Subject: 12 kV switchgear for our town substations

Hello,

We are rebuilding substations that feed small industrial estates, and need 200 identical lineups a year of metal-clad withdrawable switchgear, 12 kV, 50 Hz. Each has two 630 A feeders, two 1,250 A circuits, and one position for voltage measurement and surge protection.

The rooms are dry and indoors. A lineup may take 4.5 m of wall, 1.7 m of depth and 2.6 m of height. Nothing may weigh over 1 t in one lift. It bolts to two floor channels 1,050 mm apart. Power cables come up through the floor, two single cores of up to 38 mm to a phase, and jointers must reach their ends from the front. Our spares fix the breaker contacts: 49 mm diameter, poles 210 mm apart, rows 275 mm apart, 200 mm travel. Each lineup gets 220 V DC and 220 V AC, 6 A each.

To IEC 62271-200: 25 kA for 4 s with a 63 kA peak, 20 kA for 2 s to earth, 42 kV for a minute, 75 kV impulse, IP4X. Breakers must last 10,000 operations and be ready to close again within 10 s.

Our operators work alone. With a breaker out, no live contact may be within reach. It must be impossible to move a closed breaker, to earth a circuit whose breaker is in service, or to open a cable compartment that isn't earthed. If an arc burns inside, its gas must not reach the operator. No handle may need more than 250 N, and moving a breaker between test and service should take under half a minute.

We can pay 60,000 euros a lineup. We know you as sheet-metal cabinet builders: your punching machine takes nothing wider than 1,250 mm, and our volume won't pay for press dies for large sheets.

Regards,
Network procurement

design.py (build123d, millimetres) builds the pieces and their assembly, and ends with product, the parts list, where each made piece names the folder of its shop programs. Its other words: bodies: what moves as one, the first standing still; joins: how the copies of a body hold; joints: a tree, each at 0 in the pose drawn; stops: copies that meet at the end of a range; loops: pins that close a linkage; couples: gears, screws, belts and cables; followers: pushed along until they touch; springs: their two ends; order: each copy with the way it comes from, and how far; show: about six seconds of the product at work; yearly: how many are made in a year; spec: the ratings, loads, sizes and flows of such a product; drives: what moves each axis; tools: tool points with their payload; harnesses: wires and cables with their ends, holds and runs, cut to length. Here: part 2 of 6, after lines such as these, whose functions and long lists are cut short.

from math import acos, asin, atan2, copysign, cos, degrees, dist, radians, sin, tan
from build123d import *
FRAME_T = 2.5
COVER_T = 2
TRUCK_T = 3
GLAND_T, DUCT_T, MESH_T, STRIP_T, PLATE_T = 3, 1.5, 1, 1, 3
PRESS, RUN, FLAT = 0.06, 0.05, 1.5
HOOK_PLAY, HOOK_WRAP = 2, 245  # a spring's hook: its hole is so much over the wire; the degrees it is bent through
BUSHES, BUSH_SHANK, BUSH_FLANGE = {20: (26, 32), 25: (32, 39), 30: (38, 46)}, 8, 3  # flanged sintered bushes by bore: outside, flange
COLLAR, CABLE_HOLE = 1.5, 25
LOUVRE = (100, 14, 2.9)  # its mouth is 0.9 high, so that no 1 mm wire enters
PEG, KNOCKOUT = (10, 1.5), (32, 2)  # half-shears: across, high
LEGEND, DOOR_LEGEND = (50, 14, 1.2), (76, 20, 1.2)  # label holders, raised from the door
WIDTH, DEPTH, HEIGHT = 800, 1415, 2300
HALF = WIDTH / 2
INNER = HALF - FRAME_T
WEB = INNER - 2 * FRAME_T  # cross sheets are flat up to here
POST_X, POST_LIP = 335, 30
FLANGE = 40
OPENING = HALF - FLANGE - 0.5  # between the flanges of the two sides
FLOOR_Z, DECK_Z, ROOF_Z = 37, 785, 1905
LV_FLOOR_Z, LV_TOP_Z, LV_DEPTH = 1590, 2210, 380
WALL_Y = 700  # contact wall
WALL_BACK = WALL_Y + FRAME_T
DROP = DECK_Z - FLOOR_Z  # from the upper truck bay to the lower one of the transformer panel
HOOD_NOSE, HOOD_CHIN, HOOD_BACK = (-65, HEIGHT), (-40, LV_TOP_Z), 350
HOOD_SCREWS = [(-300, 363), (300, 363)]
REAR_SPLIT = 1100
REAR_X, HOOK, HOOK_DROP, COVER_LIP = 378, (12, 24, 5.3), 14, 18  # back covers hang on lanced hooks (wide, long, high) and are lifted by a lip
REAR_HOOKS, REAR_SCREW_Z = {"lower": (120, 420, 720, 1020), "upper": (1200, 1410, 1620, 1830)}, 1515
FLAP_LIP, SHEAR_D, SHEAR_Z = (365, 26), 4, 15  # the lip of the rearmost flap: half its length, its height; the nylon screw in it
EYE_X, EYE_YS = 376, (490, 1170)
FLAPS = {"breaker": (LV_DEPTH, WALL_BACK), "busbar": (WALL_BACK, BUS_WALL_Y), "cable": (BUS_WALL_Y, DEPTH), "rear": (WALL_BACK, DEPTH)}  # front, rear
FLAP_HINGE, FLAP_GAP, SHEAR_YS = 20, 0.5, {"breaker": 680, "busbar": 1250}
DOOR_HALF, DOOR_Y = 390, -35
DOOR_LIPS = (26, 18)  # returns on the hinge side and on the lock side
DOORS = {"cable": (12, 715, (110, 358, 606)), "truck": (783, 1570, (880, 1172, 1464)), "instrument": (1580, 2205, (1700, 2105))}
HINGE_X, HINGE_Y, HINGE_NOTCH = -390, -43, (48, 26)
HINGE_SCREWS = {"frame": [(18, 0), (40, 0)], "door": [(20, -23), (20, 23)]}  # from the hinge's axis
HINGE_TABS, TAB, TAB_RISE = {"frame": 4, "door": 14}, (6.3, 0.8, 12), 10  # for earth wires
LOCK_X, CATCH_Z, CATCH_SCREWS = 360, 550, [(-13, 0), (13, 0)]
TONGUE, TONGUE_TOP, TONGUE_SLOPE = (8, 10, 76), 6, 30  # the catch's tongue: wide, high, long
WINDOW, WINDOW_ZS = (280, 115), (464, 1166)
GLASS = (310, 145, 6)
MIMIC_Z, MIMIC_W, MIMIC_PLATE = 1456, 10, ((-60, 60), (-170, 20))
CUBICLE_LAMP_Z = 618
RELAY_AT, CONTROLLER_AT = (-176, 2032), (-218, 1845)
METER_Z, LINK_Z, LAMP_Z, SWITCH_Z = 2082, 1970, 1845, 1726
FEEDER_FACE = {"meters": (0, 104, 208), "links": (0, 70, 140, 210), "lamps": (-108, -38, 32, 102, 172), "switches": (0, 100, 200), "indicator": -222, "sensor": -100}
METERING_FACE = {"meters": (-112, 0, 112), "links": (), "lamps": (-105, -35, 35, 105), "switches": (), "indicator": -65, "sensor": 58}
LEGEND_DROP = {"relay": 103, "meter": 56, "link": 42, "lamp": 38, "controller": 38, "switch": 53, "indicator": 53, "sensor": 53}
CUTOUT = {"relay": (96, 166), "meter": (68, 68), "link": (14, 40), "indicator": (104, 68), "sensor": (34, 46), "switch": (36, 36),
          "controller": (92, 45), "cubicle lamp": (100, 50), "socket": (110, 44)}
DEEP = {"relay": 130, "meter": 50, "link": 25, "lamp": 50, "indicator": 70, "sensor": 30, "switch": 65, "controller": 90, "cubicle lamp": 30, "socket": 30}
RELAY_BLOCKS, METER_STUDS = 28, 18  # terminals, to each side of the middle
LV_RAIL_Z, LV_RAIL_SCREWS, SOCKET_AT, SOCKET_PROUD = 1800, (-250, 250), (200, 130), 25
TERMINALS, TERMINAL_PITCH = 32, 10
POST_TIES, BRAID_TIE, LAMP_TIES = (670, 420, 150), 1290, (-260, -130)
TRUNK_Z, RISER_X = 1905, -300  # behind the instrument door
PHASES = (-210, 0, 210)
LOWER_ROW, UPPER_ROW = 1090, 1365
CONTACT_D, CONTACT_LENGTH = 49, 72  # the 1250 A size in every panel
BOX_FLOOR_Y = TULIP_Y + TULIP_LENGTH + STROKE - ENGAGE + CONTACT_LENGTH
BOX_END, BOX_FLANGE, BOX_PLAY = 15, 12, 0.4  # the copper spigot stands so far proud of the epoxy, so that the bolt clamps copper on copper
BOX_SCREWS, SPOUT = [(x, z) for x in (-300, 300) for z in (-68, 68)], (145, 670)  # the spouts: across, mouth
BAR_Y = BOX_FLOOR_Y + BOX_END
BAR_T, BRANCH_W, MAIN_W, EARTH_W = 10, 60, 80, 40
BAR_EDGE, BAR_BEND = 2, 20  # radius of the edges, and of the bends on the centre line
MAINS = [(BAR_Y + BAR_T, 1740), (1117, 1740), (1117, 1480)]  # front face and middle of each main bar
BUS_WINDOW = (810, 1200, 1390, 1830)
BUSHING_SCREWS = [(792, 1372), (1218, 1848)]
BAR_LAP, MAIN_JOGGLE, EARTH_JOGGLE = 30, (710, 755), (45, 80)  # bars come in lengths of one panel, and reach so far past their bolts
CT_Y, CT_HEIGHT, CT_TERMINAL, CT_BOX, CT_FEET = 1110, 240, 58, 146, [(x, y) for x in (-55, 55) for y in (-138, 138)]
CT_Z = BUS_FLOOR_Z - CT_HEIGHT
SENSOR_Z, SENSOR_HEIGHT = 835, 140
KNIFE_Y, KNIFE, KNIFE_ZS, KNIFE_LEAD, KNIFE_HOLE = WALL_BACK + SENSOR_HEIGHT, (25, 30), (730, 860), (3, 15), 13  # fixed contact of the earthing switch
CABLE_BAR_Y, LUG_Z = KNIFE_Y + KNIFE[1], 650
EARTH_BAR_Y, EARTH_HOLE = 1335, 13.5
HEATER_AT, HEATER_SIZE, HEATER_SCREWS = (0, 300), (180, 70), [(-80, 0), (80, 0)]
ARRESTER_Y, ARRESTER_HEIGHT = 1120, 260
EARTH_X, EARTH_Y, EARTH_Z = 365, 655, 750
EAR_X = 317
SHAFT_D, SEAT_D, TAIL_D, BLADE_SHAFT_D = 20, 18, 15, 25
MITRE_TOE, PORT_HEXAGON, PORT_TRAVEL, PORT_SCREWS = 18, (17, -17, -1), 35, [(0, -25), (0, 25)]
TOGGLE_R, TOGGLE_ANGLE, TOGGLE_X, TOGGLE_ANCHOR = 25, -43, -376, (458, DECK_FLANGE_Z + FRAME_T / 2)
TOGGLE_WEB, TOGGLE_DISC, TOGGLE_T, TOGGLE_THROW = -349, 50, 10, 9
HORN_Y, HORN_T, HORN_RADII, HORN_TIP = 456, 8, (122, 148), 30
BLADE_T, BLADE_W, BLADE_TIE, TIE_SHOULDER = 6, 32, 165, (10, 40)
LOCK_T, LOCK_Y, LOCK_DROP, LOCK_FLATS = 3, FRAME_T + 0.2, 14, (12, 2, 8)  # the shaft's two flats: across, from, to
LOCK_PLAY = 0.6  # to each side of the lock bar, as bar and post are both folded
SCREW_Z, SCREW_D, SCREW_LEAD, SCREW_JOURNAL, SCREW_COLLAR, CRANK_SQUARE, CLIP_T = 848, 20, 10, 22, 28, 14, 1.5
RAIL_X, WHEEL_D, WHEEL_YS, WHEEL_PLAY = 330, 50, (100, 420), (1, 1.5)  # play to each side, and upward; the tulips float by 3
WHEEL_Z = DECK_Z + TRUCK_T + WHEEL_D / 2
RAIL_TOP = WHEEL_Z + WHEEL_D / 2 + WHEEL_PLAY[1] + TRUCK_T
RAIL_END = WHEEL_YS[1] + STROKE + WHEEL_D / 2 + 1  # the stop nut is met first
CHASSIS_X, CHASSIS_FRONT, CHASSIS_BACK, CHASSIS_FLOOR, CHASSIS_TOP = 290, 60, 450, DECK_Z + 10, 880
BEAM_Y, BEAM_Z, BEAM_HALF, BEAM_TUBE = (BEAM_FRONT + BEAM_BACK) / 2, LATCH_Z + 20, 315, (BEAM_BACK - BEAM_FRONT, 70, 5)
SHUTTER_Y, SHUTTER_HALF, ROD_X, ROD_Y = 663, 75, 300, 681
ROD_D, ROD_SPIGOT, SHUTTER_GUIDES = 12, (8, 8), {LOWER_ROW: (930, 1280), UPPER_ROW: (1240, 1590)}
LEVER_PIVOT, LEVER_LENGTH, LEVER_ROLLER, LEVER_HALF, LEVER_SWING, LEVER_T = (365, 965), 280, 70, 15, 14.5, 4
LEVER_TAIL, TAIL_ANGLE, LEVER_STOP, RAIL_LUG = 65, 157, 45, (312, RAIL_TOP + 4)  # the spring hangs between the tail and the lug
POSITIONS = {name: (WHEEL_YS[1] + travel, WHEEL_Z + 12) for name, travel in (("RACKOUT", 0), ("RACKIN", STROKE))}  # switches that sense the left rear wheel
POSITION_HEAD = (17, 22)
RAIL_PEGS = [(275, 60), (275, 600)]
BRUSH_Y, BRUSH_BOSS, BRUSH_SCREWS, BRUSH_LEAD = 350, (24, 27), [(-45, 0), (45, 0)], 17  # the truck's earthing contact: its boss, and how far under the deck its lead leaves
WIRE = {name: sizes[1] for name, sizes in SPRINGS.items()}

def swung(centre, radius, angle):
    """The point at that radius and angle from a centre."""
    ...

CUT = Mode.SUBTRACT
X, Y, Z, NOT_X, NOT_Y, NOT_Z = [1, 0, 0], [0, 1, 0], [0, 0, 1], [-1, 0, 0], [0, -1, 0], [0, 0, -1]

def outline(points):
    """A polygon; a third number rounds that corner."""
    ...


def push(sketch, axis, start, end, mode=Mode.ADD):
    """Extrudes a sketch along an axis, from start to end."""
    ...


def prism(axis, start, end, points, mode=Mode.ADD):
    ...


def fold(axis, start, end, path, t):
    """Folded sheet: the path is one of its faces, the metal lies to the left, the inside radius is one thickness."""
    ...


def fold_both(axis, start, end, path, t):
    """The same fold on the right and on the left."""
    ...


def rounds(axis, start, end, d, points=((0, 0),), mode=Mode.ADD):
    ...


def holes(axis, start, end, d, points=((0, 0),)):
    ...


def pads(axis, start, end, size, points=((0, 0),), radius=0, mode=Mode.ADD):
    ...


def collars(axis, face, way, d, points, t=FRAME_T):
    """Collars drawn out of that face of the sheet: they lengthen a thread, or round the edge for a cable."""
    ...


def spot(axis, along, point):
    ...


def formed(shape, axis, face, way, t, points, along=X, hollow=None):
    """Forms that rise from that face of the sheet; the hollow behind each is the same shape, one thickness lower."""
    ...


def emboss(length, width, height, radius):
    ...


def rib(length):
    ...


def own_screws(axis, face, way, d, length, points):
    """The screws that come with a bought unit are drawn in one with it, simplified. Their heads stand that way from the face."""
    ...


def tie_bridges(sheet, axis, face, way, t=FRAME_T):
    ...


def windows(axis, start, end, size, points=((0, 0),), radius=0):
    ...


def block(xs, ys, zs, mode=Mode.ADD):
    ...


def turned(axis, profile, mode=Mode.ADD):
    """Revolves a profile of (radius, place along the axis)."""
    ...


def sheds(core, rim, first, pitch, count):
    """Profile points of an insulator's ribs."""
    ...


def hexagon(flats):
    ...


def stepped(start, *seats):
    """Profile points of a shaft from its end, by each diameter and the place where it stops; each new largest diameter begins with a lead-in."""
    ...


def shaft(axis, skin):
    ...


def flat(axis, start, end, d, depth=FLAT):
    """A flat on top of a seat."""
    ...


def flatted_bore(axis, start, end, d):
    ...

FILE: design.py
def back_cover(bottom, top, halves):
    """The top cover is screwed on, and rises off its hooks behind the roof flap; it locks the cover under it."""
    wide, long, high = HOOK
    bevel, tip = FRAME_T / 2 * tan(radians(22.5)), long + high - high / sin(radians(45))
    hooks = [(side * REAR_X, z) for side in (-1, 1) for half in halves for z in REAR_HOOKS[half]]
    with BuildPart() as hook_tab:
        prism("X", -wide / 2, wide / 2, [(FRAME_T, bevel), (0, bevel), (-high, bevel - high), (-high, -tip), (FRAME_T - high, -tip), (FRAME_T - high, -bevel - high), (FRAME_T, -bevel)])
    with BuildPart() as part:
        if top == ROOF_Z:
            half, lip = FLAP_LIP
            fold("X", -OPENING, OPENING, [(-FLANGE, bottom), (FRAME_T, bottom), (FRAME_T, top)], FRAME_T)
            fold("X", -half, half, [(FRAME_T, top), (FRAME_T, top + lip + 2), (COVER_LIP, top + lip + 2)], FRAME_T)
            holes("Y", 0, FRAME_T, SHEAR_D + 0.5, [(0, top + SHEAR_Z)])
        else:
            fold("X", -OPENING, OPENING, [(-FLANGE, bottom), (FRAME_T, bottom), (FRAME_T, top), (-FLANGE, top)], FRAME_T)
        block((2 - HALF, HALF - 2), (0, FRAME_T), (bottom + 6, top if top == ROOF_Z else top - 6))
        windows("Y", 0, FRAME_T, (wide, long), [(x, z - long / 2) for x, z in hooks])
        with Locations(*[(x, 0, z) for x, z in hooks]):
            add(hook_tab.part)
        formed(rib(round(top - bottom) - 160), "Y", 0, -1, FRAME_T, [(x, (bottom + top) // 2) for x in (-130, 130)], Z)
        if top == ROOF_Z:
            holes("Y", 0, FRAME_T, 7, [(side * REAR_X, REAR_SCREW_Z) for side in (-1, 1)])
    return part.part


def make_lower_back_cover():
    return back_cover(FLOOR_Z + 0.5, REAR_SPLIT - 0.5, ["lower"])


def make_upper_back_cover():
    return back_cover(REAR_SPLIT, ROOF_Z, ["upper"])


def make_metering_back_cover():
    return back_cover(FLOOR_Z + 0.5, ROOF_Z, ["lower", "upper"])


def louvre():
    length, width, height = LOUVRE
    with BuildPart(mode=Mode.PRIVATE) as hood:
        prism("X", -length / 2, length / 2, [(-width / 2, 0), (width / 2, 0), (width / 2, height)])
        prism("Y", -width / 2, width / 2, [(-length / 2, 0), (length / 2, 0), (0, length / 2)], Mode.INTERSECT)
    return hood.part


def relief_flap(name, rows, eyes=()):
    """Steel screws hold the front edge; an arc breaks the nylon screw and folds the flap up, so the gas leaves to the rear. Only at the lineup's ends is it notched for an eye."""
    front, rear = FLAPS[name]
    vents = [(x, (front + rear) // 2 + 45 * (k - (rows - 1) / 2)) for x in (-225, -75, 75, 225) for k in range(rows)]
    with BuildPart() as part:
        block((FLAP_GAP - HALF, HALF - FLAP_GAP), (front + FLAP_GAP, rear), (0, COVER_T))
        if name in SHEAR_YS:
            holes("Z", 0, COVER_T, SHEAR_D + 0.5, [(0, SHEAR_YS[name])])
        else:
            half, lip = FLAP_LIP
            block((-half - 3, half + 3), (rear - 2 * COVER_T - 0.5, rear), (0, COVER_T), CUT)
            fold("X", -half, half, [(rear - 20, 0), (rear, 0), (rear, lip)], COVER_T)
            collars("Y", rear - COVER_T, -1, SHEAR_D, [(0, SHEAR_Z)], COVER_T)
        for side in eyes:
            windows("Z", 0, COVER_T, (60, 58), [(side * (EYE_X + 14.5), y) for y in EYE_YS], 6)
        holes("Z", 0, COVER_T, 7, [(side * EYE_X, front + FLAP_HINGE) for side in (-1, 1)])
        formed(louvre(), "Z", COVER_T, 1, COVER_T, vents)
    return part.part


def make_breaker_flap():
    return relief_flap("breaker", 3)


def make_left_breaker_flap():
    return relief_flap("breaker", 3, [-1])


def make_right_breaker_flap():
    return relief_flap("breaker", 3, [1])


def make_left_busbar_flap():
    return relief_flap("busbar", 5, [-1])


def make_busbar_flap():
    return relief_flap("busbar", 5)


def make_cable_flap():
    return relief_flap("cable", 1)


def make_metering_flap():
    return relief_flap("rear", 5, [1])


def make_header_hood():
    with BuildPart() as part:
        half = HALF - 3
        fold("X", 4.5 - half, half - 4.5, [(LV_DEPTH - 2, LV_TOP_Z + COVER_T), (HOOD_BACK, LV_TOP_Z + COVER_T), (HOOD_BACK, HEIGHT), HOOD_NOSE, HOOD_CHIN, (15, LV_TOP_Z)], COVER_T)
        fold_both("Y", HOOD_NOSE[0] + 6, HOOD_BACK - 4.5, [(half, HEIGHT - 10), (half, HEIGHT), (half - 20, HEIGHT)], COVER_T)
        for side in (-1, 1):
            prism("X", side * (half - COVER_T), side * half, [(HOOD_NOSE[0] + 2, HEIGHT - 6), HOOD_CHIN, (HOOD_BACK, LV_TOP_Z), (HOOD_BACK, HEIGHT - 6)])
        holes("Z", LV_TOP_Z, LV_TOP_Z + COVER_T, 7, HOOD_SCREWS)
    return part.part


def make_header_strip():
    with BuildPart() as part:
        block((8 - HALF, HALF - 8), (-STRIP_T, 0), (3, 69))
    return part.part


# Doors

def closed_corner(side, level, way):
    """A corner of a door, welded shut and ground flush, so that no 1 mm wire enters."""
    x, edge = side * DOOR_HALF, 2 * FRAME_T + 0.5
    inner, into = x - side * edge, level + way * edge
    with BuildPart(mode=Mode.PRIVATE) as corner:
        prism("Z", level, into, [(x, 0), (x, DOOR_Y, 2 * FRAME_T), (inner, DOOR_Y), (inner, 0)])
        prism("X", x, inner, [(0, level), (DOOR_Y, level, 2 * FRAME_T), (DOOR_Y, into), (0, into)], Mode.INTERSECT)
        block((x - side * FRAME_T, inner), (DOOR_Y + FRAME_T, 0), (level + way * FRAME_T, into), CUT)
    return corner.part


def door_pan(name):
    bottom, top, heights = DOORS[name]
    edge = 2 * FRAME_T + 0.5
    fold("Z", bottom + edge, top - edge, [(DOOR_LIPS[0] - DOOR_HALF, 0), (-DOOR_HALF, 0), (-DOOR_HALF, DOOR_Y), (DOOR_HALF, DOOR_Y), (DOOR_HALF, 0), (DOOR_HALF - DOOR_LIPS[1], 0)], FRAME_T)
    fold("X", edge - DOOR_HALF, DOOR_HALF - edge, [(0, top), (DOOR_Y, top), (DOOR_Y, bottom), (0, bottom)], FRAME_T)
    add([closed_corner(side, level, way) for side in (-1, 1) for level, way in ((bottom, 1), (top, -1))])
    windows("Y", DOOR_Y, 0, HINGE_NOTCH, [(HINGE_X, z) for z in heights])
    windows("Y", -FRAME_T, 0, (2 * DOOR_LIPS[0], HINGE_NOTCH[1]), [(HINGE_X, z) for z in heights])
    collars("Y", DOOR_Y + FRAME_T, 1, 6, [(HINGE_X + u, z + v) for z in heights for u, v in HINGE_SCREWS["door"]])
    holes("Y", DOOR_Y, 0, 20.5, [(LOCK_X, z) for z in heights])


def middle_door(legend):
    with BuildPart() as part:
        door_pan("truck")
        windows("Y", DOOR_Y, 0, WINDOW, [(0, WINDOW_ZS[1])], 6)
        holes("Y", DOOR_Y, 0, 40.4, [(0, SCREW_Z)])
        if legend:
            formed(emboss(*DOOR_LEGEND, 1), "Y", DOOR_Y, -1, FRAME_T, [(0, WINDOW_ZS[1] + 75)])
    return part.part


def make_truck_door():
    return middle_door(True)


def make_transformer_door():
    return middle_door(False)


def lower_door(catch):
    with BuildPart() as part:
        door_pan("cable")
        windows("Y", DOOR_Y, 0, WINDOW, [(0, WINDOW_ZS[0])], 6)
        windows("Y", DOOR_Y, 0, CUTOUT["cubicle lamp"], [(0, CUBICLE_LAMP_Z)])
        if catch:
            windows("Y", DOOR_Y, DOOR_Y + FRAME_T, (TONGUE[0] + 0.4, 15), [(LOCK_X, CATCH_Z - 1)])
            collars("Y", DOOR_Y + FRAME_T, 1, 5, [(LOCK_X + u, CATCH_Z + v) for u, v in CATCH_SCREWS])
        else:
            holes("Y", DOOR_Y, 0, 40.4, [(0, SCREW_Z - DROP)])
        windows("Z", DOORS["cable"][1] - FRAME_T, DOORS["cable"][1], (10, 3), [(x, DOOR_Y / 2 + side * 4) for x in LAMP_TIES for side in (-1, 1)])  # for cable ties
    return part.part


def make_cable_door():
    return lower_door(True)


def make_arrester_door():
    return lower_door(False)


def instrument_door(face, extras):
    with BuildPart() as part:
        door_pan("instrument")
        holes("Y", DOOR_Y, 0, 22.5, [(x, LAMP_Z) for x in face["lamps"]])  # 22 mm hole
        cutouts = {"meter": [(x, METER_Z) for x in face["meters"]],  # cutout 68
                   "link": [(x, LINK_Z) for x in face["links"]], "switch": [(x, SWITCH_Z) for x in face["switches"]],
                   "indicator": [(face["indicator"], SWITCH_Z)], "sensor": [(face["sensor"], SWITCH_Z)], **extras}
        for device, points in cutouts.items():
            if points:
                windows("Y", DOOR_Y, 0, CUTOUT[device], points)
        devices = cutouts | {"lamp": [(x, LAMP_Z) for x in face["lamps"]]}
        formed(emboss(*LEGEND, 1), "Y", DOOR_Y, -1, FRAME_T, [(x, z - LEGEND_DROP[device]) for device, points in devices.items() for x, z in points])
    return part.part


def make_feeder_door():
    return instrument_door(FEEDER_FACE, {"relay": [RELAY_AT]})


def make_incomer_door():
    return instrument_door(FEEDER_FACE, {"relay": [RELAY_AT], "controller": [CONTROLLER_AT]})


def make_metering_door():
    return instrument_door(METERING_FACE, {})


def make_door_stiffener():
    """An angle, spot welded behind the instrument door; the door's wires are tied to its bridges."""
    with BuildPart() as part:
        back, low, high = DOOR_Y + FRAME_T, TRUNK_Z - 18, TRUNK_Z + 26
        prism("Y", back, back + DUCT_T, [(RISER_X - 18, high - 6), (RISER_X - 18, low - 90), (RISER_X + 18, low - 90), (RISER_X + 18, low), (-RISER_X, low), (-RISER_X, high - 6)])
        fold("X", RISER_X + 30, -RISER_X, [(back + 14, high), (back, high), (back, low)], DUCT_T)
        tie_bridges("stiffener", "Y", back + DUCT_T, 1, DUCT_T)
    return part.part


def make_window_glass():
    with BuildPart() as part:
        pads("Y", 0, GLASS[2], GLASS[:2], radius=4)
    return part.part


def make_window_mesh():
    """A perforated pocket, bonded behind the door, that carries the pane and screens it."""
    pitch, hole = 26, 15
    with BuildPart() as part:
        half, deep = GLASS[1] / 2 + 2, GLASS[2]
        fold("X", -160, 160, [(0, half + 26), (0, half + deep), (deep, half), (deep, -half), (0, -half - deep), (0, -half - 26)], MESH_T)
        with BuildSketch(mode=Mode.PRIVATE) as diamonds:
            with Locations(*[(i * pitch / 2, k * pitch / 2) for i in range(-10, 11) for k in range(-4, 5) if (i + k) % 2 == 0]):
                Rectangle(hole, hole, rotation=45)
        push(diamonds.sketch, "Y", deep, deep + MESH_T, CUT)
    return part.part


def make_title_plate():
    with BuildPart() as part:
        half = [(280, 0), (278, -14, 10), (255, -30, 15), (150, -30, 10), (135, -42, 10)]
        prism("Y", -PLATE_T, 0, half + [(-p[0], *p[1:]) for p in half[::-1]])
    return part.part


def make_mimic_strip():
    with BuildPart() as part:
        block((-358, 342), (-STRIP_T, 0), (-MIMIC_W / 2, MIMIC_W / 2))
    return part.part


def make_mimic_plate():
    with BuildPart() as part:
        block(MIMIC_PLATE[0], (-PLATE_T, 0), MIMIC_PLATE[1])
        windows("Y", -STRIP_T, 0, (WIDTH, MIMIC_W + 0.4))  # the mimic strip passes behind it
    return part.part


def make_warning_sign():
    """One sticker: the triangle, and the notice under it."""
    with BuildPart() as part:
        prism("Y", -1, 0, [(-62, 0, 5), (62, 0, 5), (0, 107, 5)])
        pads("Y", -1, 0, (124, 46), [(0, -43)], 3)
        block((-0.5, 0.5), (-1, 0), (-21, 1))
    return part.part


# Door hardware and instruments, bought. Their origin is on the door's face, or on the hinge's axis.

def make_hinge_frame_leaf():
    """Its foot lies inside the door, and is screwed to the post with the door open. Each leaf has a tab for an earth wire."""
    with BuildPart() as part:
        prism("Z", -12, 12, [(-10, -5.9), (-5, -7.5), (7.5, -7.5, 7), (7.5, -HINGE_Y - 6, 3), (47, -HINGE_Y - 6), (47, -HINGE_Y), (-7.5, -HINGE_Y), (-7.5, 8), (-10, 4)])  # its nose stops the door
        rounds("Z", -30, 30, 6)
        own_screws("Y", -HINGE_Y - 6, -1, 6, 10, HINGE_SCREWS["frame"])
        pads("Y", -HINGE_Y, TAB[2] - HINGE_Y, TAB[:2], [(HINGE_TABS["frame"], 0)])
    return part.part


def make_hinge_door_leaf():
    with BuildPart() as part:
        seat = DOOR_Y - HINGE_Y
        prism("Z", -31, 31, [(-7.5, -7.5, 7), (30, -7.5, 4), (30, seat), (-7.5, seat, 7)])
        block((-8, 9), (-8, seat), (-12.2, 12.2), CUT)
        holes("Z", -31, 31, 6.1)
        windows("Y", -7.5, -6.5, (14, 32), [(18, 0)], 2)
        rounds("Y", seat, seat + FRAME_T + COLLAR, 6, HINGE_SCREWS["door"])  # two screws under its cap, drawn in one with it
        (wide, thick, long), root = TAB, HINGE_TABS["door"]
        fold("Z", -wide / 2, wide / 2, [(root, seat), (root, seat + TAB_RISE - thick / 2), (root + long, seat + TAB_RISE - thick / 2)], thick)
    return part.part


def key_well():
    """The hollow in a door fastener's head, round the 6 square that the cabinet key takes."""
    with BuildPart(mode=Mode.PRIVATE) as well:
        turned("Y", [(0, -9), (8.5, -9), (8, 2, 1), (0, 2)])
        extrude(Plane.XZ.offset(-2) * outline([(-3, -3), (3, -3), (3, 3), (-3, 3)]), 9.5, taper=1.5, mode=CUT)
        fillet(well.edges().filter_by(GeomType.LINE).group_by(Axis.Y)[-1], 0.5)
    return well.part


def make_door_fastener(staked=True):
    """Captive quarter-turn stud: its round cross bar rides up behind the slot in the post."""
    with BuildPart() as part:
        bar = FRAME_T - DOOR_Y + 2.5
        turned("Y", [(0, -9), (14, -9, 4), (14, -0.1), (11, 0), (9.8, 0, 0.4), (9.8, 5, 1), (3, 6.5, 1.5), (3, bar + 3, 1), (0, bar + 3.2)])
        rounds("X", -9.5, 9.5, 5, [(bar, 0)])
        add(key_well(), mode=CUT)
        if staked:
            for side in (-1, 1):  # two lugs, staked up behind the door
                block((side * 9, side * 10.9), (FRAME_T + 0.2, FRAME_T + 1.5), (-2, 2))
    return part.part


def tongue_top(reach):
    """The height of the tongue's upper edge over the middle of the catch, so far behind the door's face."""
    return TONGUE_TOP - reach * tan(radians(TONGUE_SLOPE))


def make_door_catch():
    """Its tongue slopes down through the lock bar, so the door can't open unless the bar drops."""
    wide, high, long = TONGUE
    with BuildPart() as part:
        sole = tongue_top(long - 10) - high
        prism("X", -wide / 2, wide / 2, [(0, TONGUE_TOP), (long, tongue_top(long), 2), (long, sole, 2), (long - 10, sole), (0, TONGUE_TOP - high)])
        pads("Y", -4, 0, (42, 18), radius=3)
        holes("Y", -4, -2, 10, CATCH_SCREWS)
        own_screws("Y", -2, -1, 5, 6, CATCH_SCREWS)
    return part.part


def make_racking_port():
    """The crank pushes aside the sprung flap that closes it; the flap is drawn shut, in one with it."""
    with BuildPart() as part:
        turned("Y", [(0, 6), (13, 6), (13, -4), (19, -4), (21, -8), (30, -8, 4), (30, 0), (20, 0), (20, FRAME_T), (20.8, FRAME_T), (19.5, 8), (0, 8)])
    return part.part


def device_case(name, bezel, proud, radius=3):
    """A flush case with its bezel, and the two clips that catch behind the door."""
    w, h = CUTOUT[name]
    pads("Y", -proud, 0, bezel, radius=radius)
    pads("Y", 0, DEEP[name], (w - 0.6, h - 0.6))
    prism("Z", -4, 4, [(-w / 2 - 0.6, FRAME_T), (w / 2 + 0.6, FRAME_T), (w / 2 - 1, FRAME_T + 6), (1 - w / 2, FRAME_T + 6)])


def make_protection_relay():
    with BuildPart() as part:
        device_case("relay", (105, 178), 30, 6)
        windows("Y", -30, -28, (60, 58), [(0, 25)])
        pads("Y", -31, -30, (8, 8), [(x, z) for x in (-26, -15, -4) for z in (-34, -45, -56)], 2)
        rounds("Y", -32, -30, 14, [(20, -35), (20, -55)])
        windows("Y", -30, -29, (96, 2), [(0, -76), (0, 76)])
        pads("Y", DEEP["relay"], DEEP["relay"] + 12, (18, 140), [(-RELAY_BLOCKS, 0), (RELAY_BLOCKS, 0)])
        windows("Y", 0, 128, (91, 161))
        windows("Y", 128, 130, (24, 3), [(0, z) for z in range(-60, 61, 20)])  # vents
    return part.part


def make_relay_display():
    with BuildPart() as part:
        pads("Y", -30, -28, (60, 58), [(0, 25)])
    return part.part


def make_meter_case():  # meter 72
    with BuildPart() as part:
        device_case("meter", (72, 72), 8)
        windows("Y", -8, -6, (60, 60))
        rounds("Y", DEEP["meter"], DEEP["meter"] + 10, 5, [(-METER_STUDS, 0), (METER_STUDS, 0)])
        pivot = (19, -19)
        with BuildSketch(mode=Mode.PRIVATE) as ticks:
            with Locations(pivot), PolarLocations(41, 6, 90, 90, endpoint=True):
                Rectangle(7, 1.2)
        push(ticks.sketch, "Y", -6, -5.6, CUT)
        rounds("Y", -7.5, -6, 11, [pivot])
        pads("Y", -7, -6, (34, 1.4), [(pivot[0] - 17, pivot[1])])
    return part.part


def make_trip_link():
    with BuildPart() as part:
        device_case("link", (20, 50), 5)
        pads("Y", -9, -5, (8, 28))
        rounds("Y", -20, -5, 13, [(0, -14), (0, 14)])
    return part.part


def pilot_barrel():
    """22 mm device."""
    rounds("Y", 0, DEEP["lamp"], 22)
    prism("Z", -2, 2, [(-11.8, FRAME_T), (11.8, FRAME_T), (10, 9), (-10, 9)])


def make_pilot_lamp():
    with BuildPart() as part:
        turned("Y", [(0, -16), (14, -16, 7), (14, -5), (15.5, -5), (15.5, 0), (0, 0)])
        pilot_barrel()
    return part.part


def make_selector():
    with BuildPart() as part:
        turned("Y", [(0, -10), (15, -10, 2), (15, 0), (0, 0)])
        pads("Y", -24, -10, (7, 26), radius=2)
        pilot_barrel()
    return part.part


def make_live_indicator():
    with BuildPart() as part:
        device_case("indicator", (115, 78), 7)
        windows("Y", -7, -6, (100, 63))
        rounds("Y", -9, -6, 20, [(-31, 0), (0, 0), (31, 0)])
    return part.part


def make_humidity_sensor():
    with BuildPart() as part:
        device_case("sensor", (42, 55), 8)
        windows("Y", -8, -6, (30, 3), [(0, z) for z in (-16, -8, 0, 8, 16)])
    return part.part


def make_heater_controller():
    with BuildPart() as part:
        device_case("controller", (96, 48), 8)
        windows("Y", -8, -7, (50, 26), [(14, 0)])
        rounds("Y", -10, -8, 9, [(-30, -8), (-30, 8)])
    return part.part


def make_cam_switch():
    with BuildPart() as part:
        device_case("switch", (48, 52), 5, 5)
        holes("Y", -5, 15, 8.1)
    return part.part


def make_switch_knob():
    with BuildPart() as part:
        turned("Y", [(0, -13), (17, -13, 2), (19, -5), (4, -5), (4, 15), (0, 15)])
        prism("Y", -28, -12, [(-6, -21, 3), (6, -21, 3), (4, 21, 3), (-4, 21, 3)])
    return part.part


def make_cubicle_lamp():
    with BuildPart() as part:
        device_case("cubicle lamp", (114, 62), 8, 9)
        windows("Y", -8, -6, (32, 36), [(-24, 0), (32, 0)], 2)
        rounds("Y", 30, 90, 40, [(-20, 0)])
    return part.part


def make_earthing_port():
    with BuildPart() as part:
        pads("Y", -24, 0, (58, 64), radius=3)
        holes("Y", -24, 0, 28)
        windows("X", -30, 30, (2.4, 30.4), [(-20, 0)])
        holes("Y", -24, -7.5, 11, PORT_SCREWS)
        own_screws("Y", -7.5, -1, 6, 10, PORT_SCREWS)
    return part.part


def make_port_slide():
    with BuildPart() as part:
        fold("Z", -15, 15, [(-17, -19), (-100, -19), (-100, -34)], 2)
        holes("Y", -21, -19, 9, [(-72, 0)])  # for a padlock
    return part.part


def make_lifting_eye():  # DIN 580 M12; four lift one panel without its truck, never the lineup
    with BuildPart() as part:
        turned("Z", [(0, -20), (6, -20), (6, 0), (15, 0), (15, 4), (9, 12), (0, 12)])
        with Locations(Location((0, 0, 30), (0, 90, 0))):
            Torus(21, 6)
    return part.part


# Inside the instrument box

def make_din_rail():  # DIN rail 35 x 7.5
    with BuildPart() as part:
        half = [(0, 13.5), (-6.5, 13.5), (-6.5, 17.5), (-7.5, 17.5), (-7.5, 12.5), (-1, 12.5)]
        prism("X", -275, 275, half + [(y, -z) for y, z in half[::-1]])
        windows("Y", -1, 0, (15, 5.3), [(x, 0) for x in range(-250, 251, 25)], 2.6)
    return part.part


def din_foot(half):
    """DIN foot, with its floor on y = 0."""
    for side in (-1, 1):
        prism("X", -half, half, [(0, side * 17.7), (1.1, side * 17.7), (1.1, side * 16.3), (2.5, side * 16.3), (4.5, side * 18), (4.5, side * 22), (0, side * 22)])


def make_terminal_strip():
    with BuildPart() as part:
        half = TERMINALS * TERMINAL_PITCH // 2
        prism("X", -half, half, [(0, -28), (0, 28), (-26, 28), (-40, 14), (-40, -14), (-26, -28)])
        din_foot(half)
        windows("Y", -40, -34, (1, 60), [(x, 0) for x in range(TERMINAL_PITCH - half, half, TERMINAL_PITCH)])
    return part.part


def make_control_breaker():
    with BuildPart() as part:
        prism("X", -36, 36, [(0, -44), (0, 44), (-44, 44), (-44, 22.5), (-64, 22.5), (-64, -22.5), (-44, -22.5), (-44, -44)])
        din_foot(36)
        pads("Y", -74, -64, (32, 8), [(-18, 6), (18, 6)])
    return part.part


def make_control_socket():
    with BuildPart() as part:
        device_case("socket", (130, 60), SOCKET_PROUD)
        windows("Y", -SOCKET_PROUD, -12, (80, 50), radius=3)
        pads("Y", -SOCKET_PROUD, -12, (64, 34), radius=3)
    return part.part


def make_heater():
    with BuildPart() as part:
        pads("Z", 0, 30, HEATER_SIZE)
        windows("Z", 10, 30, (HEATER_SIZE[0], 6), [(0, y) for y in (-24, -12, 0, 12, 24)])
        windows("Z", 10, 30, (20, 18), HEATER_SCREWS)
        own_screws("Z", 10, 1, 6, 16, HEATER_SCREWS)
    return part.part


# Primary circuit

def make_contact_block():
    """The three contact boxes of a row on one flange, with its origin on the back of the contact wall.

    Their spouts reach through the wall up to the shutter; the hood at the end of each is slotted for the bar.
    """
    mouth, floor, end = SPOUT[1] - WALL_BACK, BOX_FLOOR_Y - WALL_BACK, BAR_Y - WALL_BACK - BOX_PLAY
    with BuildPart() as box:
        turned("Y", [(0, mouth), (SPOUT[0] / 2, mouth, 3), (SPOUT[0] / 2, 0), (78, 0), *sheds(76, 85, 30, 26, 4), (72, end + 45), (62, end + 45), (60, end), (0, end)])
        block((-40, 40), (end, end + 45), (-90, 90), CUT)
    with BuildPart() as hollow:
        turned("Y", [(0, mouth), (65, mouth), (60, floor, 12), (18, floor), (18, end), (0, end)])
    with BuildPart() as part:
        pads("Y", 0, BOX_FLANGE, (640, 170), radius=12)
        with Locations(*[(x, 0) for x in PHASES]):
            add(box.part)
            add(hollow.part, mode=CUT)
        holes("Y", 0, BOX_FLANGE, 9, BOX_SCREWS)
    return part.part


CONTACT_SPIGOT, CONTACT_NOSE, CONTACT_THREAD, CONTACT_DRILL = 35.6, 7, 26, 33
CONTACT_SKIN = [(CONTACT_D / 2, -CONTACT_LENGTH, CONTACT_NOSE), (CONTACT_D / 2, 0, 1), (CONTACT_SPIGOT / 2, 0), (CONTACT_SPIGOT / 2, BOX_END - 0.5), (CONTACT_SPIGOT / 2 - 0.5, BOX_END)]


def make_fixed_contact():  # fixed contact 49
    with BuildPart() as part:
        turned("Y", [(0, -CONTACT_LENGTH), *CONTACT_SKIN, (0, BOX_END)])
        holes("Y", BOX_END - CONTACT_THREAD, BOX_END, 16)
        holes("Y", BOX_END - CONTACT_DRILL, BOX_END, 14)
    return part.part


def branch(phase, rows):
    """From the fixed contacts of those rows to the front face of a main bar, with one M16 to a lap."""
    y, z = MAINS[phase]
    near, far, low = BAR_Y + BAR_T / 2, y - BAR_T / 2, min(rows) - 25
    path = [[(near, low), (near, z + 40)],
            [(near, low), (near, 1518), (far, 1672), (far, z + 40)],
            [(near, low), (near, 1550), (far, 1550), (far, z - 40)] if UPPER_ROW in rows else [(near, low), (near, 1253), (far, 1408), (far, z + 40)]][phase]
    return path, [(17, near, row) for row in sorted(rows)] + [(17, far, z)]


def feeder_bars():
    """From the lower contact to the current transformer, and from there over the post insulator to a bar end 60 for the cable lug."""
    near, under, post, step, end = BAR_Y + BAR_T / 2, CT_Z - BAR_T / 2, CABLE_BAR_Y + BAR_T / 2, SENSOR_Z + 65, LUG_Z - 20
    return {"link": ([(near, LOWER_ROW + 25), (near, under), (CT_Y - CT_TERMINAL + 25, under)], [(17, near, LOWER_ROW), (13.5, CT_Y - CT_TERMINAL, under)]),
            "cable": ([(CT_Y + CT_TERMINAL + 25, under), (CT_Y + 15, under), (CT_Y + 15, step), (post, step), (post, end)],
                      [(13.5, CT_Y + CT_TERMINAL, under), *[(13.5, post, z) for z in (SENSOR_Z, LUG_Z + 40, LUG_Z)]])}


# Bent bars: the centre line (y, z), and the holes (d, y, z) on it
BENT_BARS = {f"{kind} {'abc'[phase]}": branch(phase, rows) for kind, rows in (("branch", [UPPER_ROW]), ("dropper", [LOWER_ROW, LOWER_ROW - DROP])) for phase in range(3)} | feeder_bars()

# Bars from one panel to the next, joggled to lap their neighbours: the axis of the bends, width, centre line and holes
MAIN_PATH = [(-BAR_LAP, BAR_T / 2), (MAIN_JOGGLE[0], BAR_T / 2), (MAIN_JOGGLE[1], -1.5 * BAR_T), (WIDTH + BAR_LAP, -1.5 * BAR_T)]
EARTH_PATH = [(-BAR_LAP, 1.5 * BAR_T), (EARTH_JOGGLE[0], 1.5 * BAR_T), (EARTH_JOGGLE[1], BAR_T / 2), (WIDTH + BAR_LAP, BAR_T / 2)]
LAPPED_BARS = {name: (axis, width, path, [(d, 0, path[0][1]), (d, WIDTH, path[-1][1])])
               for name, axis, width, path, d in (("main", "Z", MAIN_W, MAIN_PATH, 18), ("earth", "Y", EARTH_W, EARTH_PATH, EARTH_HOLE))}
EARTH_ENDS, EARTH_HOLES = (-370, WIDTH + BAR_LAP), (-350, -310, 0, WIDTH)  # the first length is straight; bar end 40, for the station earth


def bent_bar(name):
    path, drilled = BENT_BARS[name]
    with BuildPart() as part:
        with BuildLine(Plane.YZ) as centre:
            FilletPolyline(*path, radius=BAR_BEND) if len(path) > 2 else Line(*path)
        with BuildSketch(Plane((0, *path[0]), x_dir=X, z_dir=Vector(0, *path[1]) - Vector(0, *path[0]))):
            RectangleRounded(BRANCH_W, BAR_T, BAR_EDGE)
        sweep(path=centre.wire())
        for d, y, z in drilled:
            if sum(p[0] == y for p in path) == 2:
                holes("Y", y - BAR_T / 2, y + BAR_T / 2, d, [(0, z)])
            else:
                holes("Z", z - BAR_T / 2, z + BAR_T / 2, d, [(0, y)])
    return part.part


def make_branch_a():
    return bent_bar("branch a")


def make_branch_b():
    return bent_bar("branch b")


def make_branch_c():
    return bent_bar("branch c")


def make_dropper_a():
    return bent_bar("dropper a")


def make_dropper_b():
    return bent_bar("dropper b")


def make_dropper_c():
    return bent_bar("dropper c")


def lapped_bar(name):
    axis, width, path, drilled = LAPPED_BARS[name]
    with BuildPart() as part:
        with BuildLine(Plane.XY if axis == "Z" else Plane.XZ) as centre:
            FilletPolyline(*path, radius=BAR_BEND)
        with BuildSketch(Plane(spot(axis, 0, path[0]), x_dir=spot(axis, 1, (0, 0)), z_dir=X)):
            RectangleRounded(width, BAR_T, BAR_EDGE)
        sweep(path=centre.wire())
        for d, x, level in drilled:
            holes("Y" if axis == "Z" else "Z", level - BAR_T / 2, level + BAR_T / 2, d, [(x, 0)])
    return part.part


def make_main_busbar():
    """It starts behind the branch of its own panel and ends in front of the next panel's, so each branch is clamped between two lengths."""
    return lapped_bar("main")


def make_wall_bushing():
    """The three bushings of a side wall in one casting, simplified: on each face a sleeve round the bar, and a skirt round the sleeve."""
    bars = [(y + BAR_T / 2, z) for y, z in MAINS]
    y0, y1, z0, z1 = BUS_WINDOW

    def drafted(x, length, clear, draft, mode=Mode.ADD):
        with BuildSketch(mode=Mode.PRIVATE) as section:
            with Locations(*[(y * copysign(1, length), z) for y, z in bars]):
                RectangleRounded(BAR_T + 2 * clear, MAIN_W + 2 * clear, clear + BAR_EDGE)
        plane = Plane((x, 0, 0), x_dir=(0, length, 0), z_dir=(length, 0, 0))
        extrude(plane * section.sketch, abs(length), taper=draft, mode=mode)

    with BuildPart() as part:
        pads("X", -BOX_FLANGE, 0, (y1 - y0 + 70, z1 - z0 + 70), [((y0 + y1) / 2, (z0 + z1) / 2)], 15)
        for face, way in ((0, 1), (-BOX_FLANGE, -1)):
            drafted(face, way * 55, 42, 2)
            drafted(face + way * 55, -way * 55, 33, 2, CUT)
            drafted(face, way * 90, 18, 2)
        for face, way in ((0, 1), (-BOX_FLANGE, -1)):
            drafted(face + way * 90, -way * (90 + BOX_FLANGE / 2), 4, 0.9, CUT)  # 2.5 clear of the bar at the waist
        holes("X", -BOX_FLANGE, 0, 6.6, BUSHING_SCREWS)
    return part.part


def make_current_transformer():
    """Hangs from its base on z = 0, by four screws that are reached from the cable compartment."""
    with BuildPart() as part:
        pads("Z", -18, 0, (150, 300), radius=6)
        prism("X", -74, 74, [(-120, -18), (-120, -170, 20), (-92, 4 - CT_HEIGHT, 10), (92, 4 - CT_HEIGHT, 10), (120, -170, 20), (120, -18)])
        for z in (-80, -110, -140):
            pads("Z", z - 10, z, (162, 254), radius=12)
        terminals = [(0, -CT_TERMINAL), (0, CT_TERMINAL)]
        pads("Z", -CT_HEIGHT, 4 - CT_HEIGHT, (60, 50), terminals)
        block((-35, 35), (120, CT_BOX), (-50, -18))  # secondary terminals
        holes("Z", -CT_HEIGHT, 20 - CT_HEIGHT, 12, terminals)
        own_screws("Z", -18, -1, 8, 25, CT_FEET)
    return part.part


def make_link_bar():
    return bent_bar("link")


def make_cable_bar():
    return bent_bar("cable")


def make_sensor_insulator():
    with BuildPart() as part:
        turned("Y", [(0, -5), (6, -5), (6, 0), (32, 0), *sheds(30, 40, 18, 22, 5), (28, SENSOR_HEIGHT), (6, SENSOR_HEIGHT), (6, SENSOR_HEIGHT - 20), (0, SENSOR_HEIGHT - 20)])
    return part.part


def make_cable_arrester():
    """Its stud earths it to the floor; its insulated lead leaves at the top."""
    with BuildPart() as part:
        shaft("Z", [(4, -10), (4, 0), (28, 0), *sheds(28, 46, 24, 27, 7), (28, ARRESTER_HEIGHT - 40), (9, ARRESTER_HEIGHT)])
    return part.part


def make_earth_bar():
    with BuildPart() as part:
        pads("X", *EARTH_ENDS, (EARTH_W, BAR_T), [(0, BAR_T / 2)], BAR_EDGE)
        holes("Z", 0, BAR_T, EARTH_HOLE, [(x, 0) for x in EARTH_HOLES])
    return part.part


def make_earth_link():
    return lapped_bar("earth")


# Earthing switch

BLADE_SEATS = [(TOGGLE_WEB - TOGGLE_T, TOGGLE_WEB), (EARTH_X - MITRE_TOE, EAR_X + BUSH_FLANGE + 0.2)]  # of the toggle crank and the mitre gear
BLADE_ENDS = [stepped(end, (SEAT_D + PRESS, shoulder), (SHAFT_D - RUN, copysign(EAR_X - BUSH_SHANK - 0.2, end)), (BLADE_SHAFT_D, 0))[:-1] for end, shoulder in BLADE_SEATS]


def make_blade_shaft():
    with BuildPart() as part:
        shaft("X", BLADE_ENDS[0] + BLADE_ENDS[1][::-1])
        for seat in BLADE_SEATS:
            flat("X", *seat, SEAT_D)
    return part.part


BLADE_SPAN, BLADE_REACH = (KNIFE[0] + BLADE_T) / 2, KNIFE_Y + 25 - EARTH_Y
BLADE_PATH = [(BLADE_SPAN, -BLADE_REACH), (BLADE_SPAN, 25), (-BLADE_SPAN, 25), (-BLADE_SPAN, -BLADE_REACH)]


def make_earthing_blade():
    """Twin knife. Its tie screw presses the legs on the contact with 290 N; a fault of 63 kA peak draws them together with 400 N more."""
    with BuildPart() as part:
        with BuildLine(Plane.XZ) as centre:
            FilletPolyline(*BLADE_PATH, radius=1.5 * BLADE_T)
        with BuildSketch(Plane((BLADE_SPAN, 0, -BLADE_REACH))):
            RectangleRounded(BLADE_T, BLADE_W, BAR_EDGE)
        sweep(path=centre.wire())
        holes("X", -BRANCH_W, BRANCH_W, BLADE_SHAFT_D + 0.15)
        holes("X", -BRANCH_W, 0, 8, [(0, -BLADE_TIE)])
        holes("X", 0, BRANCH_W, TIE_SHOULDER[0] + 0.2, [(0, -BLADE_TIE)])
    return part.part


def blade_sleeve(length):
    """Copper round the steel shaft, 307 mm2, with 0.1 for the solder at each end."""
    with BuildPart() as part:
        rounds("X", 0.1 - length / 2, length / 2 - 0.1, BLADE_W)
        holes("X", 0.1 - length / 2, length / 2 - 0.1, BLADE_SHAFT_D + 0.15)
    return part.part


def make_blade_link():
    """Carries a fault from one blade to the next."""
    return blade_sleeve(PHASES[1] - PHASES[0] - KNIFE[0] - 2 * BLADE_T)


def make_blade_spacer():
    """Carries it on between the two legs of a blade."""
    return blade_sleeve(KNIFE[0])


def make_blade_tie():
    """Its shoulder seats on the inside of one leg, and its disc springs bear on the outside of the other."""
    (d, long), leg = TIE_SHOULDER, KNIFE[0] + BLADE_T
    with BuildPart() as part:
        shaft("X", [(4, -BLADE_T), (4, 0), (d / 2, 0), (d / 2, leg), *sheds(8, 10, leg, 3, 3), (8, long + 7)])
        prism("X", long + 3, long + 7, hexagon(5), CUT)
    return part.part


def make_earthing_contact():
    """Bare and silvered; it is clamped between the post insulator and the cable bar."""
    (wide, deep), (low, high), (bevel, lead) = KNIFE, KNIFE_ZS, KNIFE_LEAD
    with BuildPart() as part:
        half = [(wide / 2 - bevel, low), (wide / 2, low + lead), (wide / 2, high)]
        prism("Y", 0, deep, half + [(-x, z) for x, z in half[::-1]])
        holes("Y", 0, deep, KNIFE_HOLE, [(0, SENSOR_Z)])
    return part.part


def flanged_bush(bore):
    seat, flange = BUSHES[bore]
    with BuildPart() as part:
        turned("Z", [(bore / 2, -BUSH_SHANK), *stepped(-BUSH_SHANK, (seat + PRESS, 0)), (flange / 2, 0), (flange / 2, BUSH_FLANGE), (bore / 2, BUSH_FLANGE)])
    return part.part


def make_mitre_gear():
    """Module 2.5, 20 teeth, with the apex of its cone at the origin."""
    teeth, heel, toe, base = 20, 25, MITRE_TOE, asin(sin(radians(45)) * cos(radians(20)))

    def involute(cone):
        return degrees(acos(cos(radians(cone)) / cos(base)) / sin(base) - acos(tan(base) / tan(radians(cone)))) if radians(cone) > base else 0

    flank = [(tan(radians(cone)), 90 / teeth - 0.15 + involute(45) - involute(cone)) for cone in (40, 43, 46, 49)]
    tooth = [(r, -a) for r, a in flank] + flank[::-1]
    with BuildPart() as part:
        loft([Plane.XY.offset(z) * outline([swung((0, 0), z * r, (k + 0.25) * 360 / teeth + a) for k in range(teeth) for r, a in tooth]) for z in (toe, heel)], ruled=True)
        rounds("Z", heel, WALL_Y - EARTH_Y - 0.2, 36)
        flatted_bore("Z", toe, 50, SEAT_D)
    return part.part


TOGGLE_NECK, TOGGLE_PIN_D = TOGGLE_X - TOGGLE_WEB, (13, 16)
TOGGLE_SKIN = stepped(TOGGLE_NECK - 7, (TOGGLE_PIN_D[1], TOGGLE_NECK - 3), (TOGGLE_PIN_D[0], TOGGLE_NECK + 3), (TOGGLE_PIN_D[1], -TOGGLE_T))  # the spring's hook lies in the neck


def make_toggle_crank():
    with BuildPart() as crank_pin:
        shaft("X", TOGGLE_SKIN)
    with BuildPart() as part:
        rounds("X", -TOGGLE_T, 0, TOGGLE_DISC, [swung((0, 0), TOGGLE_THROW, TOGGLE_ANGLE)])
        with Locations((0, *swung((0, 0), TOGGLE_R, TOGGLE_ANGLE))):
            add(crank_pin.part)
        flatted_bore("X", -TOGGLE_T, 0, SEAT_D)
    return part.part


OPERATING_END = stepped(WALL_BACK + 8, (TAIL_D, WALL_Y - 0.2), (SEAT_D + PRESS, EARTH_Y + MITRE_TOE), (SHAFT_D, HORN_Y))[:-1]
OPERATING_FRONT = [(SHAFT_D / 2 - RUN, PORT_HEXAGON[2]), (SHAFT_D / 2 - RUN, 12), (SHAFT_D / 2, 13)]
OPERATING_FLATS = [(WALL_Y - 0.2, EARTH_Y + MITRE_TOE, SEAT_D, FLAT), (EARTH_Y + MITRE_TOE, HORN_Y, SHAFT_D, FLAT)]  # mitre gear, horn

def make_operating_shaft():
    """A ratchet lever turns it, so that it runs ahead of the hand once the spring is over centre. The horn slides along its flat onto a knurl."""
    with BuildPart() as part:
        shaft("Y", OPERATING_END + OPERATING_FRONT[::-1])
        rounds("Y", HORN_Y, HORN_Y + HORN_T, SHAFT_D + PRESS)
        prism("Y", *PORT_HEXAGON[1:], hexagon(PORT_HEXAGON[0]))
        for seat in OPERATING_FLATS:
            flat("Y", *seat)
        windows("Y", *LOCK_FLATS[1:], (SHAFT_D, SHAFT_D), [(0, side * (LOCK_FLATS[0] + SHAFT_D) / 2) for side in (-1, 1)])
    return part.part


def make_interlock_horn():
    """A sickle whose tip lies just under the deck: a truck that has left the test position stops it within 7 degrees. Earthed, it stands behind the truck."""
    (inner, outer), heel, stop = HORN_RADII, WEB + FRAME_T - EARTH_X, EARTH_Z - DECK_Z + FRAME_T
    with BuildPart() as part:
        rounds("Y", 0, HORN_T, 2 * outer)
        holes("Y", 0, HORN_T, 2 * inner)
        block((-outer, 0), (0, HORN_T), (-outer, HORN_TIP), Mode.INTERSECT)
        prism("Y", 0, HORN_T, [(-20, 20, 15), (20, 20, 15), (20, -3), (heel, -3), (heel, -14), (10, -40), (0, -inner), (0, -inner - 10), (stop, -inner - 10), (stop, -70), (-20, -40)])
        flatted_bore("Y", 0, HORN_T, SHAFT_D)
    return part.part


def make_lock_bar():
    """Slides in the right post and rides on the tongue of the cable door's catch.

    Its keyhole drops over the flats of the operating shaft only when the switch is closed: then the door can open, and until it is shut the shaft can't turn.
    """
    with BuildPart() as part:
        left, right, back = POST_X + FRAME_T + LOCK_PLAY, INNER - LOCK_PLAY, LOCK_Y + LOCK_T
        slot = LOCK_DROP + SHAFT_D / 2
        fold("Z", CATCH_Z - 45, EARTH_Z + slot + 12, [(left, POST_LIP - 5), (left, LOCK_Y), (right, LOCK_Y), (right, POST_LIP - 2.8)], LOCK_T)
        holes("Y", 0, back, SHAFT_D + 2, [(EARTH_X, EARTH_Z)])
        windows("Y", 0, back, (LOCK_FLATS[0] + 0.4, slot), [(EARTH_X, EARTH_Z + slot / 2)])
        windows("Y", 0, back, (2 * TONGUE[0], 15), [(LOCK_X, CATCH_Z + tongue_top(LOCK_Y - DOOR_Y) - 7.5)])
        windows("Y", 0, back, (20.4, 24 + LOCK_DROP), [(LOCK_X, DOORS["cable"][2][2] + LOCK_DROP / 2)], 3)
    return part.part


# Truck bay

def rail(side):
    """Its ear carries the shutter lever, and the tab that stops the lever when the shutter is shut."""
    web, (pivot_y, pivot_z), (lug_y, lug_z) = RAIL_X - TRUCK_T, LEVER_PIVOT, RAIL_LUG
    stop = pivot_z + side * (LEVER_HALF / cos(radians(LEVER_SWING)) + LEVER_STOP * tan(radians(LEVER_SWING)))
    root, top = RAIL_TOP - 8, max(pivot_z, stop) + 18
    front = [(pivot_y - 34, lug_z + 9), (lug_y - 9, lug_z + 9, 6), (lug_y - 9, root)] if side > 0 else [(pivot_y - 36, root)]
    with BuildPart() as part:
        fold("Y", 4, RAIL_END - 8, [(255, DECK_Z), (RAIL_X, DECK_Z), (RAIL_X, RAIL_TOP), (300, RAIL_TOP)], TRUCK_T)
        for ys in ((0, CHASSIS_FRONT), (front[-1][0] - 4, pivot_y + 40)):
            block((295, RAIL_X), ys, (root, RAIL_TOP), CUT)
        prism("X", web, RAIL_X, [(pivot_y + 36, root), (pivot_y + 36, top), (pivot_y - 18, top, 10), *front])
        fold("Z", stop, stop + side * 18, [(RAIL_X, pivot_y + 30), (RAIL_X, pivot_y + LEVER_STOP), (RAIL_X - 18, pivot_y + LEVER_STOP)], TRUCK_T)
        fold("X", 296, 321, [(RAIL_END - 20, DECK_Z), (RAIL_END + TRUCK_T, DECK_Z), (RAIL_END + TRUCK_T, WHEEL_Z + 12)], TRUCK_T)  # back-up stop
        holes("X", web, RAIL_X, 8, [LEVER_PIVOT])
        holes("Z", DECK_Z, DECK_Z + TRUCK_T, PEG[0] + 0.2, RAIL_PEGS)
        windows("X", web, RAIL_X, (24.4, 46.4), [(BEAM_Y, BEAM_Z)])  # notch for the beam's latch
        if side < 0:
            holes("X", web, RAIL_X, 12, POSITIONS.values())
            mirror(about=Plane.YZ, mode=Mode.REPLACE)
        else:
            holes("X", web, RAIL_X, WIRE["Shutter spring"] + HOOK_PLAY, [RAIL_LUG])
    return part.part


def make_left_rail():
    return rail(-1)


def make_right_rail():
    return rail(1)


def make_position_switch():
    with BuildPart() as part:
        flats, long = POSITION_HEAD
        prism("X", -long, 0, hexagon(flats))
        pads("Y", -flats, 0, (10, 10), [(7 - long, 0)], 2)
        rounds("X", 0, TRUCK_T - 0.5, 12)
    return part.part


def make_truck_earth():
    """Eight sprung fingers that wipe the underside of the chassis, from 100 before the test position; they are drawn pressed down by 2."""
    top = CHASSIS_FLOOR - DECK_Z
    with BuildPart() as part:
        pads("Z", 0, 3, (110, 70), radius=5)
        prism("X", -32, 32, [(-35, 3), (-8, top, 15), (8, top, 15), (35, 3), (27, 3), (8, top - 2, 13), (-8, top - 2, 13), (-27, 3)])
        windows("Z", 3, top, (1, 70), [(x, 0) for x in range(-24, 25, 8)])
        rounds("Z", -BRUSH_BOSS[1], 0, BRUSH_BOSS[0])
        own_screws("Z", 3, 1, 8, 8, BRUSH_SCREWS)
    return part.part


def shutter(row, side):
    """The left lever lifts the upper shutter, the right one draws the lower shutter down.

    It runs on the rod beside its lever, by two tabs that lie far apart, so that it doesn't cock; the other rod only keeps it from swinging.
    """
    half, strip, rear = RAIL_X - 2 * COVER_T - 0.5, ROD_X - 14, WALL_Y - 6
    (low, high), bottom, top = SHUTTER_GUIDES[row], row - SHUTTER_HALF, row + SHUTTER_HALF
    tip_y, tip_z = swung(LEVER_PIVOT, LEVER_LENGTH, side * LEVER_SWING)
    with BuildPart() as part:
        fold("X", -half, strip - 6, [(rear, top)] * (side < 0) + [(SHUTTER_Y, top), (SHUTTER_Y, bottom)] + [(rear, bottom)] * (side > 0), COVER_T)
        fold("X", strip, half, [(rear, high), (SHUTTER_Y, high), (SHUTTER_Y, low), (rear, low)], COVER_T)
        fold("Z", bottom + 5, top - 5, [(RAIL_X, SHUTTER_Y - 45), (RAIL_X, SHUTTER_Y + COVER_T), (strip - 10, SHUTTER_Y + COVER_T)], COVER_T)
        block((RAIL_X - COVER_T, RAIL_X), (SHUTTER_Y - 45, SHUTTER_Y - 7), (tip_z, row))
        block((half, RAIL_X), (SHUTTER_Y - 45, tip_y + 16), (tip_z - 30, tip_z + 6.5 - side * 0.15), CUT)  # this ledge rests on the lever
        holes("Z", low, high, ROD_D + 0.5, [(ROD_X, ROD_Y)])
        windows("Z", bottom, top, (ROD_D + 10, ROD_D + 0.5), [(-ROD_X, ROD_Y)], 4)
        if side < 0:
            mirror(about=Plane.YZ, mode=Mode.REPLACE)
    return part.part


def make_upper_shutter():
    return shutter(UPPER_ROW, -1)


def make_lower_shutter():
    return shutter(LOWER_ROW, 1)


def shutter_lever(side):
    """The upper shutter falls by its weight; a spring on the right lever's tail lifts the lower one."""
    tip, (y, z) = LEVER_LENGTH - LEVER_T / 2, swung((0, 0), LEVER_TAIL, TAIL_ANGLE)
    tail = [(0, LEVER_HALF), (y - 10, z + 13, 8), (y - 10, z - 7, 8), (y / 2, 8, 15)] if side > 0 else [(-LEVER_HALF, LEVER_HALF, 12)]
    with BuildPart() as part:
        prism("X", 0, LEVER_T, [*tail, (-LEVER_HALF, -LEVER_HALF, 12), (LEVER_ROLLER, -LEVER_HALF), (tip - 25, -6), (tip - 25, 6), (LEVER_ROLLER, LEVER_HALF)])
        fold("Z", -6, 6, [(LEVER_T, tip - 30), (LEVER_T, tip), (24, tip)], LEVER_T)
        holes("X", 0, LEVER_T, 10.2)
        holes("X", 0, LEVER_T, 8, [(LEVER_ROLLER, 0)])
        if side < 0:
            mirror(about=Plane.YZ, mode=Mode.REPLACE)
        else:
            holes("X", 0, LEVER_T, WIRE["Shutter spring"] + HOOK_PLAY, [(y, z)])
    return part.part


def make_left_lever():
    return shutter_lever(-1)


def make_right_lever():
    return shutter_lever(1)
